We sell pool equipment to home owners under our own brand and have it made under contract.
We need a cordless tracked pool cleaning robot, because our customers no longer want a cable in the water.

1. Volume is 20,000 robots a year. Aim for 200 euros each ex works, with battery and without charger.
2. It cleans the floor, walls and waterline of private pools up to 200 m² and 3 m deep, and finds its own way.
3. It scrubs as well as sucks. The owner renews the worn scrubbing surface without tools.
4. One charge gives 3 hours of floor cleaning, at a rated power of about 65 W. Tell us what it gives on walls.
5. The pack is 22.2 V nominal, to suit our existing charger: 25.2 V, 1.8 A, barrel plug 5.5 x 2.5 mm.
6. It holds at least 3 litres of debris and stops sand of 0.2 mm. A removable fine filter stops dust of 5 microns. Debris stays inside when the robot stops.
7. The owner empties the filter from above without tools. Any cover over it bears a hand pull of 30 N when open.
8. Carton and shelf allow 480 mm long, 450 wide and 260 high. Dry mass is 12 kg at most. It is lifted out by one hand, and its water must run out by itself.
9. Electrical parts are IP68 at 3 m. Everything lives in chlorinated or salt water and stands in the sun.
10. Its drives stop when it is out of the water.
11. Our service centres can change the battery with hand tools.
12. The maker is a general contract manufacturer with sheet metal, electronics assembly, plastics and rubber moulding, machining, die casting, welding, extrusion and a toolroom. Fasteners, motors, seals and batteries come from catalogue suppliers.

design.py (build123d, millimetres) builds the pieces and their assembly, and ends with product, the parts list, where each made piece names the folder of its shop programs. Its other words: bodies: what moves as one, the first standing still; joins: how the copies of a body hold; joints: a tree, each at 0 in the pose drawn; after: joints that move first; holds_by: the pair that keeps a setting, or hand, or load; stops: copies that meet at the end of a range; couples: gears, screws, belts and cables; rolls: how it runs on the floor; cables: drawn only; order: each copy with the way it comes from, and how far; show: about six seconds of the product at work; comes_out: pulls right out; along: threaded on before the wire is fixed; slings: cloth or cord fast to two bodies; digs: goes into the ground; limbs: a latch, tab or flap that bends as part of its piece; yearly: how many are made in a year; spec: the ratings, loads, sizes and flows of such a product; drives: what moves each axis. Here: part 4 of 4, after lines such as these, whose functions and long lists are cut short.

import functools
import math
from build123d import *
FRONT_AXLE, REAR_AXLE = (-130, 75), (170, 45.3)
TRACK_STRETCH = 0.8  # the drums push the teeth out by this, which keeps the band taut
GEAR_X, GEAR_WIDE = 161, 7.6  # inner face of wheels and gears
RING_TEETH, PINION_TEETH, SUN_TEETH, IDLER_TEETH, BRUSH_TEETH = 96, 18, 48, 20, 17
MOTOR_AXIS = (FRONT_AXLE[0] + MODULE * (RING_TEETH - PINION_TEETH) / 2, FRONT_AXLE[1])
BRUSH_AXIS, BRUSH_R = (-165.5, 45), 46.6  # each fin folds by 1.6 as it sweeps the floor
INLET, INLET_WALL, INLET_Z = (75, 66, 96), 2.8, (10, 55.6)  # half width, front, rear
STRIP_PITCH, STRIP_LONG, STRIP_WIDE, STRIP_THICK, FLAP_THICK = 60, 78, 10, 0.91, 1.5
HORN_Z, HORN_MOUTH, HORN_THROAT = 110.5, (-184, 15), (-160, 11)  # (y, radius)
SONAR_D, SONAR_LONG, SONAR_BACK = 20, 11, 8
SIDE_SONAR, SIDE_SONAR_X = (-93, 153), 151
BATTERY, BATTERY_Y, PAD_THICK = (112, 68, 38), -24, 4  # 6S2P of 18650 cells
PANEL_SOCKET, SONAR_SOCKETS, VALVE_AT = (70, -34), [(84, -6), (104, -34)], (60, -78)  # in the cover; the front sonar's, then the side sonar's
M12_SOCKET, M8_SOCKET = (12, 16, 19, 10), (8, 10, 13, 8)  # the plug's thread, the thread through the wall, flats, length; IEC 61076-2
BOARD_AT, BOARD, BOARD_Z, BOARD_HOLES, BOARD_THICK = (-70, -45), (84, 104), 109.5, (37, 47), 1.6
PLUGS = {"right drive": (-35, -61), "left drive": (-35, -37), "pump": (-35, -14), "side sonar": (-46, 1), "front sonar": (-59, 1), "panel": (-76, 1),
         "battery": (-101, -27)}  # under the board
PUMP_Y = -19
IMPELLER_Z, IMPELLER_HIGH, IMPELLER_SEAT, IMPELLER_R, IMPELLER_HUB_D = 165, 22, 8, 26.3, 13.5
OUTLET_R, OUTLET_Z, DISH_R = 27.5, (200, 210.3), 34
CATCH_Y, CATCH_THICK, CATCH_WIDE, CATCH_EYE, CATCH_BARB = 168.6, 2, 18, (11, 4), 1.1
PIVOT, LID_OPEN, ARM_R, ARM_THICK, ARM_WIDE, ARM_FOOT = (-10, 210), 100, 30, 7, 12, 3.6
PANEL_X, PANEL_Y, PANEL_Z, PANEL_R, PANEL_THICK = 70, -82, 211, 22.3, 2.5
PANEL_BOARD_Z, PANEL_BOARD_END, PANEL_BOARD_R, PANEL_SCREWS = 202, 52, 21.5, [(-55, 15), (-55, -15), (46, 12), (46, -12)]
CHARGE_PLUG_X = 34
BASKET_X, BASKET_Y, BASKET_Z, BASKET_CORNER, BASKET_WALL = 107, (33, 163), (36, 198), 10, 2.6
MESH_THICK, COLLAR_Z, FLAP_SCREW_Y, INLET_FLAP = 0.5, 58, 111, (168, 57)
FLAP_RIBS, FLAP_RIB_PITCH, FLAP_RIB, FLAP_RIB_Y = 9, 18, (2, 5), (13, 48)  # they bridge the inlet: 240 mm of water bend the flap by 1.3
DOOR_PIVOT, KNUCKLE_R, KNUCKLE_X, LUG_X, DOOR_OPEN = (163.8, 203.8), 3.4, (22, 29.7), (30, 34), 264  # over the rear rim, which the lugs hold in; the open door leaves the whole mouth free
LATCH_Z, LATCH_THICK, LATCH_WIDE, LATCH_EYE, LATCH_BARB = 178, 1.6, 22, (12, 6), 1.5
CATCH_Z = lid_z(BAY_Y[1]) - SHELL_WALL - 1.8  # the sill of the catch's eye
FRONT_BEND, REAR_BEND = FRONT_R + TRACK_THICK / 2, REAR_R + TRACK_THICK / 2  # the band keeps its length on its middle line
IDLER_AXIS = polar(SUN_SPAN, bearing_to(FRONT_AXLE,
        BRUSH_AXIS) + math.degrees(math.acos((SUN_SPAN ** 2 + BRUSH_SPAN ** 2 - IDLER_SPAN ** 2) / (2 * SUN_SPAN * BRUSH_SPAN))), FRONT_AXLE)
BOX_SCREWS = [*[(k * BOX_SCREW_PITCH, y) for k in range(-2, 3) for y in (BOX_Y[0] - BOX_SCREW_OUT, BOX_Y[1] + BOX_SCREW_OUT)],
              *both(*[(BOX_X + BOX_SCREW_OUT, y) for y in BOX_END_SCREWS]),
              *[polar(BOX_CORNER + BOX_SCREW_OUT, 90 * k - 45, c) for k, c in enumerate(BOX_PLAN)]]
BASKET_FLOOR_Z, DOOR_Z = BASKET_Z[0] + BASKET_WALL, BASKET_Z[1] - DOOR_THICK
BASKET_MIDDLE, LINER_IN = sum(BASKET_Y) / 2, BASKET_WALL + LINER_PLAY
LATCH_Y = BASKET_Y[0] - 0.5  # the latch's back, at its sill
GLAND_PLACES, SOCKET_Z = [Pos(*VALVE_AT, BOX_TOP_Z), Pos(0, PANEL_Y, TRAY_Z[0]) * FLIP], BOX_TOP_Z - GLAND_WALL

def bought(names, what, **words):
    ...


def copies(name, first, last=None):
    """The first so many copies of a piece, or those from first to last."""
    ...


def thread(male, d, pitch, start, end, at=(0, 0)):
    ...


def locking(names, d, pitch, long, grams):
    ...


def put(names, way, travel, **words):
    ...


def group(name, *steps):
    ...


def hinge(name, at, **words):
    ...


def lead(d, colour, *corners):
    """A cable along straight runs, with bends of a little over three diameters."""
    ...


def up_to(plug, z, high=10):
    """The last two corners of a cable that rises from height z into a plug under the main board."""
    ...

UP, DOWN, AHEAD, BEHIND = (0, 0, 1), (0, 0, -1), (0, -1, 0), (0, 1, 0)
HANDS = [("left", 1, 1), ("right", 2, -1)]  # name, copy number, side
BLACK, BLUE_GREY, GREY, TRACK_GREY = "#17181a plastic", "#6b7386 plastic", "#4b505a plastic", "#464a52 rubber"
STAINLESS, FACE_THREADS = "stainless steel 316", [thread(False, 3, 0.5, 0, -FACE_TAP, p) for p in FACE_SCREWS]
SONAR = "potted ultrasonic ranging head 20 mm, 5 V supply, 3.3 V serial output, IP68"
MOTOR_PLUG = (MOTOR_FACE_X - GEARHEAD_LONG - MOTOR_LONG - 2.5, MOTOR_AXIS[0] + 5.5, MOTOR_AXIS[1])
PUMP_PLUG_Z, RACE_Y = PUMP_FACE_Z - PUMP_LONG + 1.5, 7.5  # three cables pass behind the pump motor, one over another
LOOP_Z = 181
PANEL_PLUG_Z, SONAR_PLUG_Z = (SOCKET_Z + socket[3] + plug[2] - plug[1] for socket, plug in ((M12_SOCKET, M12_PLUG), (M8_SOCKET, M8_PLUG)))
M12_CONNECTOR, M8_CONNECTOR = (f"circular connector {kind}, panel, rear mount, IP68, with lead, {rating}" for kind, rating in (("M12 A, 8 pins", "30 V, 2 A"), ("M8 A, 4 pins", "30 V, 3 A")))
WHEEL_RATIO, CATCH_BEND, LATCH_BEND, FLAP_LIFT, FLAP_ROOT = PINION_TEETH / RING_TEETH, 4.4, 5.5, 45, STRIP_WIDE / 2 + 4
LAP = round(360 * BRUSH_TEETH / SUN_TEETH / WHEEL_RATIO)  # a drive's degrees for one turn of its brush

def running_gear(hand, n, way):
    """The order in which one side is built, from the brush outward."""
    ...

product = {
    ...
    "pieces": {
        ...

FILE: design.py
        **bought(["Motor screw"], "shoulder screw 4 x 6, M3, A4, with locking patch", material=STAINLESS, finish="stainless steel", grams=1.7, threads=[thread(True, 3, 0.5, -1.5, -7)]),
        **bought(["Inner bush", "Outer bush", "Brush bush"], "flanged plain bush 12 x 14 x 9, flange 20, plastic", material="filled pa6 with solid lubricant",
                 finish="dark grey plastic", grams=0.77),
        **bought(["Shaft bush"], "flanged plain bush 8 x 10 x 5.5, flange 15, plastic", material="filled pa6 with solid lubricant", finish="dark grey plastic", grams=0.37),
        **bought(["Battery"], "lithium-ion pack 6S2P 18650, 22.2 V 5200 mAh, with protection board and thermistor", material="lithium-ion cells",
                 finish="#2458a8 plastic", grams=610),
        **bought(["Front sonar"], SONAR, material="ABS", finish="#33353a plastic", grams=14), **bought(["Side sonar"], SONAR, material="ABS", finish=BLUE_GREY, grams=14),
        **bought(["Gland"], "nylon gland M12 x 1.5 for 3.5 to 7 mm cable, with sealing ring, IP68", material="pa6", finish="black plastic", grams=4,
                 threads=[thread(True, 12, 1.5, 0, -7)]),
        **bought(["Gland nut"], "lock nut M12 x 1.5 for cable gland, nylon", material="pa6", finish="black plastic", grams=1, threads=[thread(False, 12, 1.5, 0, -5)]),
        **bought(["Relief valve"], "pressure relief valve M12 x 1.5, opens outward at 0.15 bar, IP68", material="pa6", finish="black plastic", grams=4,
                 threads=[thread(True, 12, 1.5, 0, -7)]),
        **bought(["Panel socket"], M12_CONNECTOR, material="brass", finish="nickel", grams=20, threads=[thread(True, 16, 1.5, 0, 10), thread(False, 12, 1, 1, 10)]),
        **bought(["Panel socket nut"], "thin nut M16 x 1.5 for circular connector", material="brass", finish="nickel", grams=2.8, threads=[thread(False, 16, 1.5, 0, 3)]),
        **bought(["Sonar socket"], M8_CONNECTOR, material="brass", finish="nickel", grams=5.8, threads=[thread(True, 10, 0.75, 0, 8), thread(False, 8, 1, 1, 8)]),
        **bought(["Sonar socket nut"], "thin nut M10 x 0.75 for circular connector", material="brass", finish="nickel", grams=1, threads=[thread(False, 10, 0.75, 0, 2.4)]),
        **bought(["Panel plug"], "moulded cable plug M12 A, 8 pins, straight, IP68, 30 V, 2 A", material="TPU", finish="black plastic", grams=14, threads=[thread(True, 12, 1, 0, -8.5)]),
        **bought(["Sonar plug"], "moulded cable plug M8 A, 4 pins, straight, IP68, 30 V, 3 A", material="TPU", finish="black plastic", grams=5, threads=[thread(True, 8, 1, 0, -6.5)]),
        **bought(["Charging socket"], "DC barrel socket, panel 5.5 x 2.5, M12 with flats, 30 V 5 A, sealed", material="brass", finish="nickel", grams=6,
                 threads=[thread(True, 12, 1, 0, -14)]),
        **bought(["Socket nut"], "thin nut M12 x 1 for panel socket", material="brass", finish="nickel", grams=2, threads=[thread(False, 12, 1, 0, -4.3)]),
        **bought(["Cap ring"], "ORING 24x2", material="silicone"),
        **bought(["Nose screw", "Box screw", "Ear screw", "Duct screw", "Support screw", "Plate screw", "Handle screw", "Shell screw", "Tray screw"],
                 "TAPPING 3.5x13", material=STAINLESS),
        **bought(["Strap screw"], "TAPPING 3.5x9.5", material=STAINLESS),
        **bought(["Drain screw", "Inlet screw", "Board screw", "Bracket screw", "Arm screw"], "TAPPING 2.9x9.5", material=STAINLESS),
        **bought(["Panel screw"], "TAPPING 2.2x6.5", material=STAINLESS),
        **locking(["Axle screw", "Hub screw"], 4, 0.7, 12, 2), **locking(["Shaft screw"], 3, 0.5, 8, 0.7),
        **bought(["Shaft washer"], "large washer ISO 7093 3.2 x 9 x 0.8, A4", material=STAINLESS, finish="stainless steel", grams=0.35),
        **bought(["Hinge pin"], "grooved pin ISO 8745 4 x 20, half-length taper grooves, A4", material=STAINLESS, finish="stainless steel", grams=2),
        **bought(["Door pin"], "grooved pin ISO 8746 3 x 10, round head, A4", material=STAINLESS, finish="stainless steel", grams=0.73),
    },
    "bodies": {
        "body": ["Chassis-1"],
        **{f"{hand} {name}": members for hand, n, way in HANDS for name, members in (
            ("drive", [f"Drive shaft-{n}", f"Pinion-{n}", f"Shaft washer-{n}", f"Shaft screw-{n}"]),
            ("front wheel", [f"Front wheel-{n}", f"Inner bush-{2 * n - 1}", f"Outer bush-{2 * n - 1}"]),
            ("rear wheel", [f"Rear wheel-{n}", f"Inner bush-{2 * n}", f"Outer bush-{2 * n}"]),
            ("idler", [f"Idler-{n}"]),
            ("brush", [f"Brush core-{n}", f"Brush plug-{n}", f"Brush mat {hand}-1", f"Brush gear-{n}"]))},
        "impeller": ["Impeller-1", "Pump shaft-1", "Shaft washer-3", "Shaft screw-3"],
        "lid": ["Lid-1", *copies("Hinge arm", 2), *copies("Arm screw", 4)],
        "basket": ["Basket-1", *copies("Long mesh", 2), *copies("Side mesh", 2), "Inlet flap-1", *copies("Inlet strip", 2), *copies("Inlet screw", 4)],
        "liner": ["Liner-1", *copies("Long fleece", 2), *copies("Side fleece", 2)],
        "cap": ["Charging cap-1"],
        "basket door": ["Basket door-1", "Door seal-1", *copies("Door pin", 2)],
    },
    "joins": [
        *[join for hand, n, way in HANDS for join in (
            [f"Shaft bush-{n}", f"Side plate {hand}-1", "press"], [f"Brush bush-{n}", f"Side plate {hand}-1", "press"], [f"Idler pin-{n}", f"Side plate {hand}-1", "press"],
            *[[f"{end} bush-{k}", f"{wheel} wheel-{n}", "press"] for end in ("Inner", "Outer") for wheel, k in (("Front", 2 * n - 1), ("Rear", 2 * n))],
            *[[f"Hub cap-{k}", f"Side cover {hand}-1", "press"] for k in (2 * n - 1, 2 * n)],
            [f"Brush plug-{n}", f"Brush core-{n}", "weld"],
            [f"Float {hand}-1", "Shell-1", "press"], [f"Hinge pin-{n}", f"Hinge bracket-{n}", "press"], [f"Door pin-{n}", "Basket door-1", "press"],
            [f"Long mesh-{n}", "Basket-1", "weld"], [f"Side mesh-{n}", "Basket-1", "weld"], [f"Long fleece-{n}", "Liner-1", "weld"],
            [f"Side fleece-{n}", "Liner-1", "weld"],
            [f"Electrode-{n}", "Panel face-1", "glue"], [f"Electrode-{n}", "Panel board-1", "solder"], [f"Drive seal-{n}", "Motor box-1", "press"])],
        ["Pump seal-1", "Box cover-1", "press"], ["Front sonar-1", "Nose-1", "glue"], ["Side sonar-1", "Shell-1", "glue"],
        ["Panel tray-1", "Panel face-1", "weld"], ["Light guide-1", "Panel face-1", "glue"],
        ["Button cup-1", "Panel face-1", "weld"], ["Tail float-1", "Chassis-1", "press"], ["Battery pad-1", "Battery strap-1", "glue"],
        ["Door seal-1", "Basket door-1", "weld"],
        ["Gland nut-1", "Box cover-1", "glue"],  # stays in its pocket when service screws a hand pump into the relief valve's place
    ],
    "joints": [
        *[hinge(f"{hand} {name}", (way * GEAR_X, *at)) for hand, n, way in HANDS
          for name, at in (("drive", MOTOR_AXIS), ("front wheel", FRONT_AXLE), ("rear wheel", REAR_AXLE), ("idler", IDLER_AXIS), ("brush", BRUSH_AXIS))],
        hinge("impeller", (0, PUMP_Y, IMPELLER_Z), axis=[0, 0, -1]),
        hinge("lid", (0, *PIVOT), range=[0, LID_OPEN], holds_by="hand", after={"catch": CATCH_BEND}),  # no finger bends the catch: the pull on the tab cams it off its barb
        {"name": "basket", "type": "slide", "on": "body", "moves": "basket", "at": [0, BASKET_MIDDLE, BASKET_Z[0]], "axis": [0, 0, 1], "range": [0, 200],
         "comes_out": True, "holds_by": "hand", "after": {"lid": LID_OPEN}},
        hinge("basket door", (0, *DOOR_PIVOT), on="basket", axis=[-1, 0, 0], range=[0, DOOR_OPEN], holds_by="hand", after={"lid": LID_OPEN, "basket": 200, "latch": LATCH_BEND}),
        {"name": "liner", "type": "slide", "on": "basket", "moves": "liner", "at": [0, BASKET_MIDDLE, BASKET_FLOOR_Z], "axis": list(UP), "range": [0, 175],
         "comes_out": True, "holds_by": "hand", "after": {"lid": LID_OPEN, "basket": 200, "latch": LATCH_BEND, "basket door": DOOR_OPEN}},
        {"name": "cap", "type": "screw", "on": "body", "moves": "cap", "at": [PANEL_X, PANEL_Y, PANEL_Z], "axis": list(UP), "pitch": 2, "range": [0, 1620],
         "comes_out": True, "holds_by": ["Cap ring-1", "Charging cap-1"]},
    ],
    "slings": [["Tether-1", "body", "cap"]],
    "limbs": [
        {"name": "catch", "of": "Lid-1", "box": [[-CATCH_WIDE / 2 - 0.5, CATCH_Y - 3, CATCH_Z - 6], [CATCH_WIDE / 2 + 0.5, CATCH_Y + 1, 206]],
         "at": [0, CATCH_Y - 1, 207], "axis": [-1, 0, 0], "range": [0, CATCH_BEND]},
        {"name": "latch", "of": "Basket door-1", "box": [[-LATCH_WIDE / 2 - 1, LATCH_Y - 6, LATCH_Z - 8], [LATCH_WIDE / 2 + 1, LATCH_Y + 1, BASKET_Z[1] - 0.2]],
         "at": [0, LATCH_Y - LATCH_THICK / 2, BASKET_Z[1]], "axis": [-1, 0, 0], "range": [0, LATCH_BEND]},
        {"name": "inlet flap", "of": "Inlet flap-1", "box": [[-INLET_FLAP[0] / 2 - 1, FLAP_ROOT, -1], [INLET_FLAP[0] / 2 + 1, INLET_FLAP[1], FLAP_THICK + FLAP_RIB[1] + 1]],
         "at": [0, FLAP_SCREW_Y - FLAP_ROOT, COLLAR_Z + FLAP_THICK / 2], "axis": [-1, 0, 0], "range": [0, FLAP_LIFT]},
    ],
    "stops": [{"joint": "lid", "at": 0, "between": ["Lid-1", "Shell-1"]}, {"joint": "lid", "at": LID_OPEN, "between": ["Hinge arm-1", "Shell-1"]},
              {"joint": "basket", "at": 0, "between": ["Basket-1", "Chassis-1"]}, {"joint": "liner", "at": 0, "between": ["Liner-1", "Basket-1"]},
              {"joint": "basket door", "at": 0, "between": ["Basket door-1", "Basket-1"]}],
    "couples": [couple for hand, n, way in HANDS for couple in (
        {"follows": f"{hand} front wheel", "drive": f"{hand} drive", "ratio": WHEEL_RATIO, "between": [f"Front wheel-{n}", f"Pinion-{n}"]},
        {"follows": f"{hand} rear wheel", "drive": f"{hand} front wheel", "between": [f"Rear wheel-{n}", f"Front wheel-{n}"], "belt": f"Track-{n}"},
        {"follows": f"{hand} idler", "drive": f"{hand} front wheel", "ratio": -SUN_TEETH / IDLER_TEETH, "between": [f"Idler-{n}", f"Front wheel-{n}"]},
        {"follows": f"{hand} brush", "drive": f"{hand} idler", "ratio": -IDLER_TEETH / BRUSH_TEETH, "between": [f"Brush gear-{n}", f"Idler-{n}"]})],
    "rolls": {"along": list(AHEAD), "wheels": []},  # no wheel touches the floor: the two tracks carry and drive it
    "digs": ["Brush mat left-1", "Brush mat right-1"],
    "drives": [
        *[{"joint": f"{hand} drive", "by": [f"Drive motor-{n}", f"Drive shaft-{n}"], "rated": 0.4, "peak": 0.6, "speed": 960} for hand, n, way in HANDS],
        {"joint": "impeller", "by": ["Pump motor-1", "Pump shaft-1"], "rated": 0.1, "peak": 0.16, "speed": 18000},
    ],
    # Rails: 22.2 V from the battery through a 7 A fuse; from it, through a switch that the button opens, the motors' rail (5 A);
    #   5 V 1 A from a step-down converter for sonars and Hall sensors; 3.3 V 0.5 A for controller, inertial sensor and panel.
    #   The button or the charger wakes the converter, and the controller holds it on or lets it go; off, the robot takes 0.1 mA.
    #   The charger's 25.2 V 1.8 A come from the socket through the panel's cable, a 3 A fuse, a diode and a switch that is open at rest.
    #   The controller shuts it only while the pack's thermistor reads 0 to 45 C, and meanwhile keeps the motors' rail off.
    # Each drive has a driver that commutates from three Hall sensors (1.4 A, 2.8 A peak), and eight cores. It takes 0.55 A at its rated torque;
    #   a shunt of 0.5 ohm against 0.4 V chops its current at 0.8 A, 0.6 N m, which spares the plastic gears when a brush jams.
    # The pump has a sensorless driver (2 A, 3 A peak) that the controller sets up over I2C, and three cores. It takes 1.8 A at full speed.
    # The battery's three cores carry its thermistor too. Each sonar has four cores to a serial input. The panel's seven carry charge, lamps, button and electrodes.
    # The leads of drives and battery lie in loops, so that the box's cover lifts by 130 with them plugged in.
    # Panel and sonars plug into the shut box from outside; the leads from the shell lie in loops, so that a hand reaches their plugs under it.
    #   The panel's lead is threaded through its gland before its contacts go into their housing and the tray is welded.
    "cables": [
        lead(4, "red", (-BATTERY[0] / 2, -45, 49), (-108, -45, 49), (-108, 6, 42), (-78, 6, 42), (-76, 0, 70), (-76, PLUGS["battery"][1], 70), *up_to("battery", 70, 16)),
        lead(4, "black", (-MOTOR_PLUG[0], *MOTOR_PLUG[1:]), (-MOTOR_PLUG[0], -62.8, MOTOR_PLUG[2]), (-18, -63.5, 40), (-12, -97, 40), (-8, -97, 84),
             (-8, PLUGS["right drive"][1], 84), *up_to("right drive", 84)),
        lead(4, "black", MOTOR_PLUG, (MOTOR_PLUG[0], -62.8, MOTOR_PLUG[2]), (18, -63.5, 40), (12, -97, 40), (8, -97, 80), (8, PLUGS["left drive"][1], 80),
             *up_to("left drive", 80)),
        lead(3.4, "black", (-5.5, PUMP_Y, PUMP_PLUG_Z), (-16, PUMP_Y, PUMP_PLUG_Z), *up_to("pump", PUMP_PLUG_Z)),
        lead(5.2, "grey", (0, PANEL_Y, PANEL_BOARD_Z - BOARD_THICK - 8), (0, PANEL_Y, 139), (62, -62, 139), (122, -50, 139), (122, 14, 150), (72, 14, 163),
             (72, 0, LOOP_Z + 2), (*PANEL_SOCKET, LOOP_Z + 2), (*PANEL_SOCKET, PANEL_PLUG_Z)),
        lead(4.4, "black", (0, HORN_THROAT[0] + SONAR_LONG + SONAR_BACK, HORN_Z), (0, -129, HORN_Z), (0, -109, 126), (30, -70, 126), (86, -52, 126),
             (87, -44, 167), (*SONAR_SOCKETS[0], 167), (*SONAR_SOCKETS[0], SONAR_PLUG_Z)),
        lead(4.4, "black", (SIDE_SONAR_X - 16, SIDE_SONAR[0] + 6.4, SIDE_SONAR[1]), (SIDE_SONAR_X - 18, 22, 160), (SONAR_SOCKETS[1][0], 22, 167), (*SONAR_SOCKETS[1], 167),
             (*SONAR_SOCKETS[1], SONAR_PLUG_Z)),
        lead(4.6, "grey", (*PANEL_SOCKET, SOCKET_Z - M12_SOCKET[3]), (*PANEL_SOCKET, 79.2), (72, RACE_Y, 79.2), (-45, RACE_Y, 79.2), *up_to("panel", 79.2, 8)),
        lead(3.6, "black", (*SONAR_SOCKETS[0], SOCKET_Z - M8_SOCKET[3]), (*SONAR_SOCKETS[0], 84), (45, RACE_Y, 84), (-35, RACE_Y, 84), *up_to("front sonar", 84, 8)),
        lead(3.6, "black", (*SONAR_SOCKETS[1], SOCKET_Z - M8_SOCKET[3]), (*SONAR_SOCKETS[1], 88.2), (97, RACE_Y, 88.2), (-24, RACE_Y, 88.2), *up_to("side sonar", 88.2, 8)),
        *[lead(1.6, colour, (PANEL_X, PANEL_Y + tag, PANEL_Z - 18), (PANEL_X, PANEL_Y + tag, z), (CHARGE_PLUG_X + way, PANEL_Y, z),
               (CHARGE_PLUG_X + way, PANEL_Y, PANEL_BOARD_Z - BOARD_THICK - 8)) for colour, tag, way, z in (("red", 0, -1, 184), ("black", 4, 1, 186.5))],
    ],
    "order": [
        {"put": ["Chassis-1"]},
        put(copies("Drain flap", 2), DOWN, 20), put(copies("Drain strip", 2), DOWN, 20), put(copies("Drain screw", 4), DOWN, 20),
        put("Tail float-1", UP, 60), put("Brush support-1", DOWN, 80), put(copies("Support screw", 2), DOWN, 20),
        group("nose", "Nose-1", put("Front sonar-1", BEHIND, 25)), put("@nose", AHEAD, 45), put(copies("Nose screw", 4), BEHIND, 20),
        group("box cover", "Box cover-1", put(["Pump motor-1", "Pump shaft-1"], DOWN, 100), put("Pump seal-1", UP, 45),
              put(copies("Screw ring", 9, 12), UP, 45), put(copies("Motor screw", 9, 12), UP, 55), put("Impeller-1", UP, 30), put("Shaft washer-3", UP, 15),
              put("Shaft screw-3", UP, 20),
              put("Gland nut-1", DOWN, 25), put("Relief valve-1", UP, 15), put(["Panel socket-1", *copies("Sonar socket", 2)], DOWN, 35),
              put(["Panel socket nut-1", *copies("Sonar socket nut", 2)], UP, 15),
              put("Main board-1", DOWN, 35), put(copies("Board screw", 4), DOWN, 30)),
        group("motor unit", "Motor box-1",
              *[step for hand, n, way in HANDS for step in (
                  {"put": [f"Drive motor-{n}", f"Drive shaft-{n}"], "path": [[-way * 50, 0, 0], [0, 0, 60]]},
                  put(f"Drive seal-{n}", (way, 0, 0), 50),
                  put(copies("Screw ring", 4 * n - 3, 4 * n), (way, 0, 0), 50), put(copies("Motor screw", 4 * n - 3, 4 * n), (way, 0, 0), 60))],
              put("Battery-1", UP, 80), group("strap", "Battery strap-1", put("Battery pad-1", DOWN, 5)), put("@strap", UP, 40), put(copies("Strap screw", 2), UP, 40),
              put("Gasket-1", UP, 10), put("@box cover", UP, 30), put(copies("Box screw", len(BOX_SCREWS)), UP, 35),
              put("Duct-1", UP, 70), put(copies("Duct screw", 4), UP, 55)),
        put("@motor unit", UP, 150),
        *[step for hand in HANDS for step in running_gear(*hand)],
        put(copies("Ear screw", 4), UP, 90),  # last, when the shafts have found their bushes
        group("liner", "Liner-1", *[put(f"{name} fleece-{n}", [way * v for v in inward], 30) for name, inward in (("Long", BEHIND), ("Side", (-1, 0, 0)))
                                    for hand, n, way in HANDS]),
        group("basket", "Basket-1", *[put(f"{name} mesh-{n}", [way * v for v in outward], 15) for name, outward in (("Long", AHEAD), ("Side", (1, 0, 0)))
                                      for hand, n, way in HANDS],
              put("Inlet flap-1", UP, 150), put(copies("Inlet strip", 2), UP, 150), put(copies("Inlet screw", 4), UP, 150), put("@liner", UP, 165),
              group("door", "Basket door-1", put("Door seal-1", DOWN, 15)), put("@door", UP, 35), *[put(f"Door pin-{n}", (way, 0, 0), 15) for hand, n, way in HANDS]),
        put("@basket", UP, 170),
        group("panel", "Panel face-1", put([*copies("Electrode", 2), "Charging socket-1"], UP, 30),
              put(["Socket nut-1", "Button-1", "Light guide-1"], DOWN, 25), put("Button cup-1", DOWN, 15), put("Panel board-1", DOWN, 15),
              put(copies("Panel screw", 4), DOWN, 15),
              group("tray", "Panel tray-1", put("Gland-1", DOWN, 15), put("Gland nut-2", UP, 25)), put("@tray", DOWN, 25)),
        *[group(f"{hand} hinge", f"Hinge bracket-{n}", put(f"Hinge arm-{n}", BEHIND, 30), put(f"Hinge pin-{n}", (way, 0, 0), 25)) for hand, n, way in HANDS],
        group("top", "Shell-1", put("@panel", DOWN, 170), put(copies("Tray screw", 4), DOWN, 140), {"put": ["Side sonar-1"], "path": [[-20, 0, 0], [0, 0, -110]]},
              put("Cap ring-1", UP, 15), put("Charging cap-1", UP, 15), put("Tether-1", UP, 40), put(["Float left-1", "Float right-1"], DOWN, 130),
              put(["@left hinge", "@right hinge"], DOWN, 160), put(copies("Bracket screw", 4), DOWN, 150), put("Lid-1", UP, 45), put(copies("Arm screw", 4), DOWN, 160)),
        put(["Panel plug-1", *copies("Sonar plug", 2)], UP, 20), put("@top", UP, 160), put(copies("Handle screw", 2), UP, 60), put(copies("Shell screw", 4), DOWN, 175),
    ],
    "show": [
        {"move": {"left drive": 2 * LAP, "right drive": 2 * LAP, "impeller": 2160, "inlet flap": FLAP_LIFT,
                  "roll": round(math.radians(2 * LAP * WHEEL_RATIO) * (FRONT_BEND + TRACK_STRETCH))}, "seconds": 2.5, "steady": True},
        {"move": {"left drive": 3 * LAP, "right drive": LAP, "impeller": 3240}, "seconds": 1.2, "steady": True},
        {"move": {"inlet flap": 0, "catch": CATCH_BEND}, "seconds": 0.2}, {"move": {"lid": LID_OPEN}, "seconds": 1}, {"move": {"basket": 150}, "seconds": 1},
    ],
    "spec": {"size": [400, 430, 230], "grams": 10500,
             "volts": 22.2, "watts": 65, "ip": 68, "run_hours": 3,
             "loads": [{"joint": "lid", "newtons": 30}, {"in": "Motor box-1", "bar": 0.3}],  # 3 m of water press on the box from outside
             "flows": [{"of": "water", "bar": 0.05, "in": [0, sum(INLET[1:]) / 2, INLET_Z[0] + 2], "out": [0, PUMP_Y, OUTLET_Z[0] + 2],
                        "open": {"inlet flap": FLAP_LIFT}}]},
}
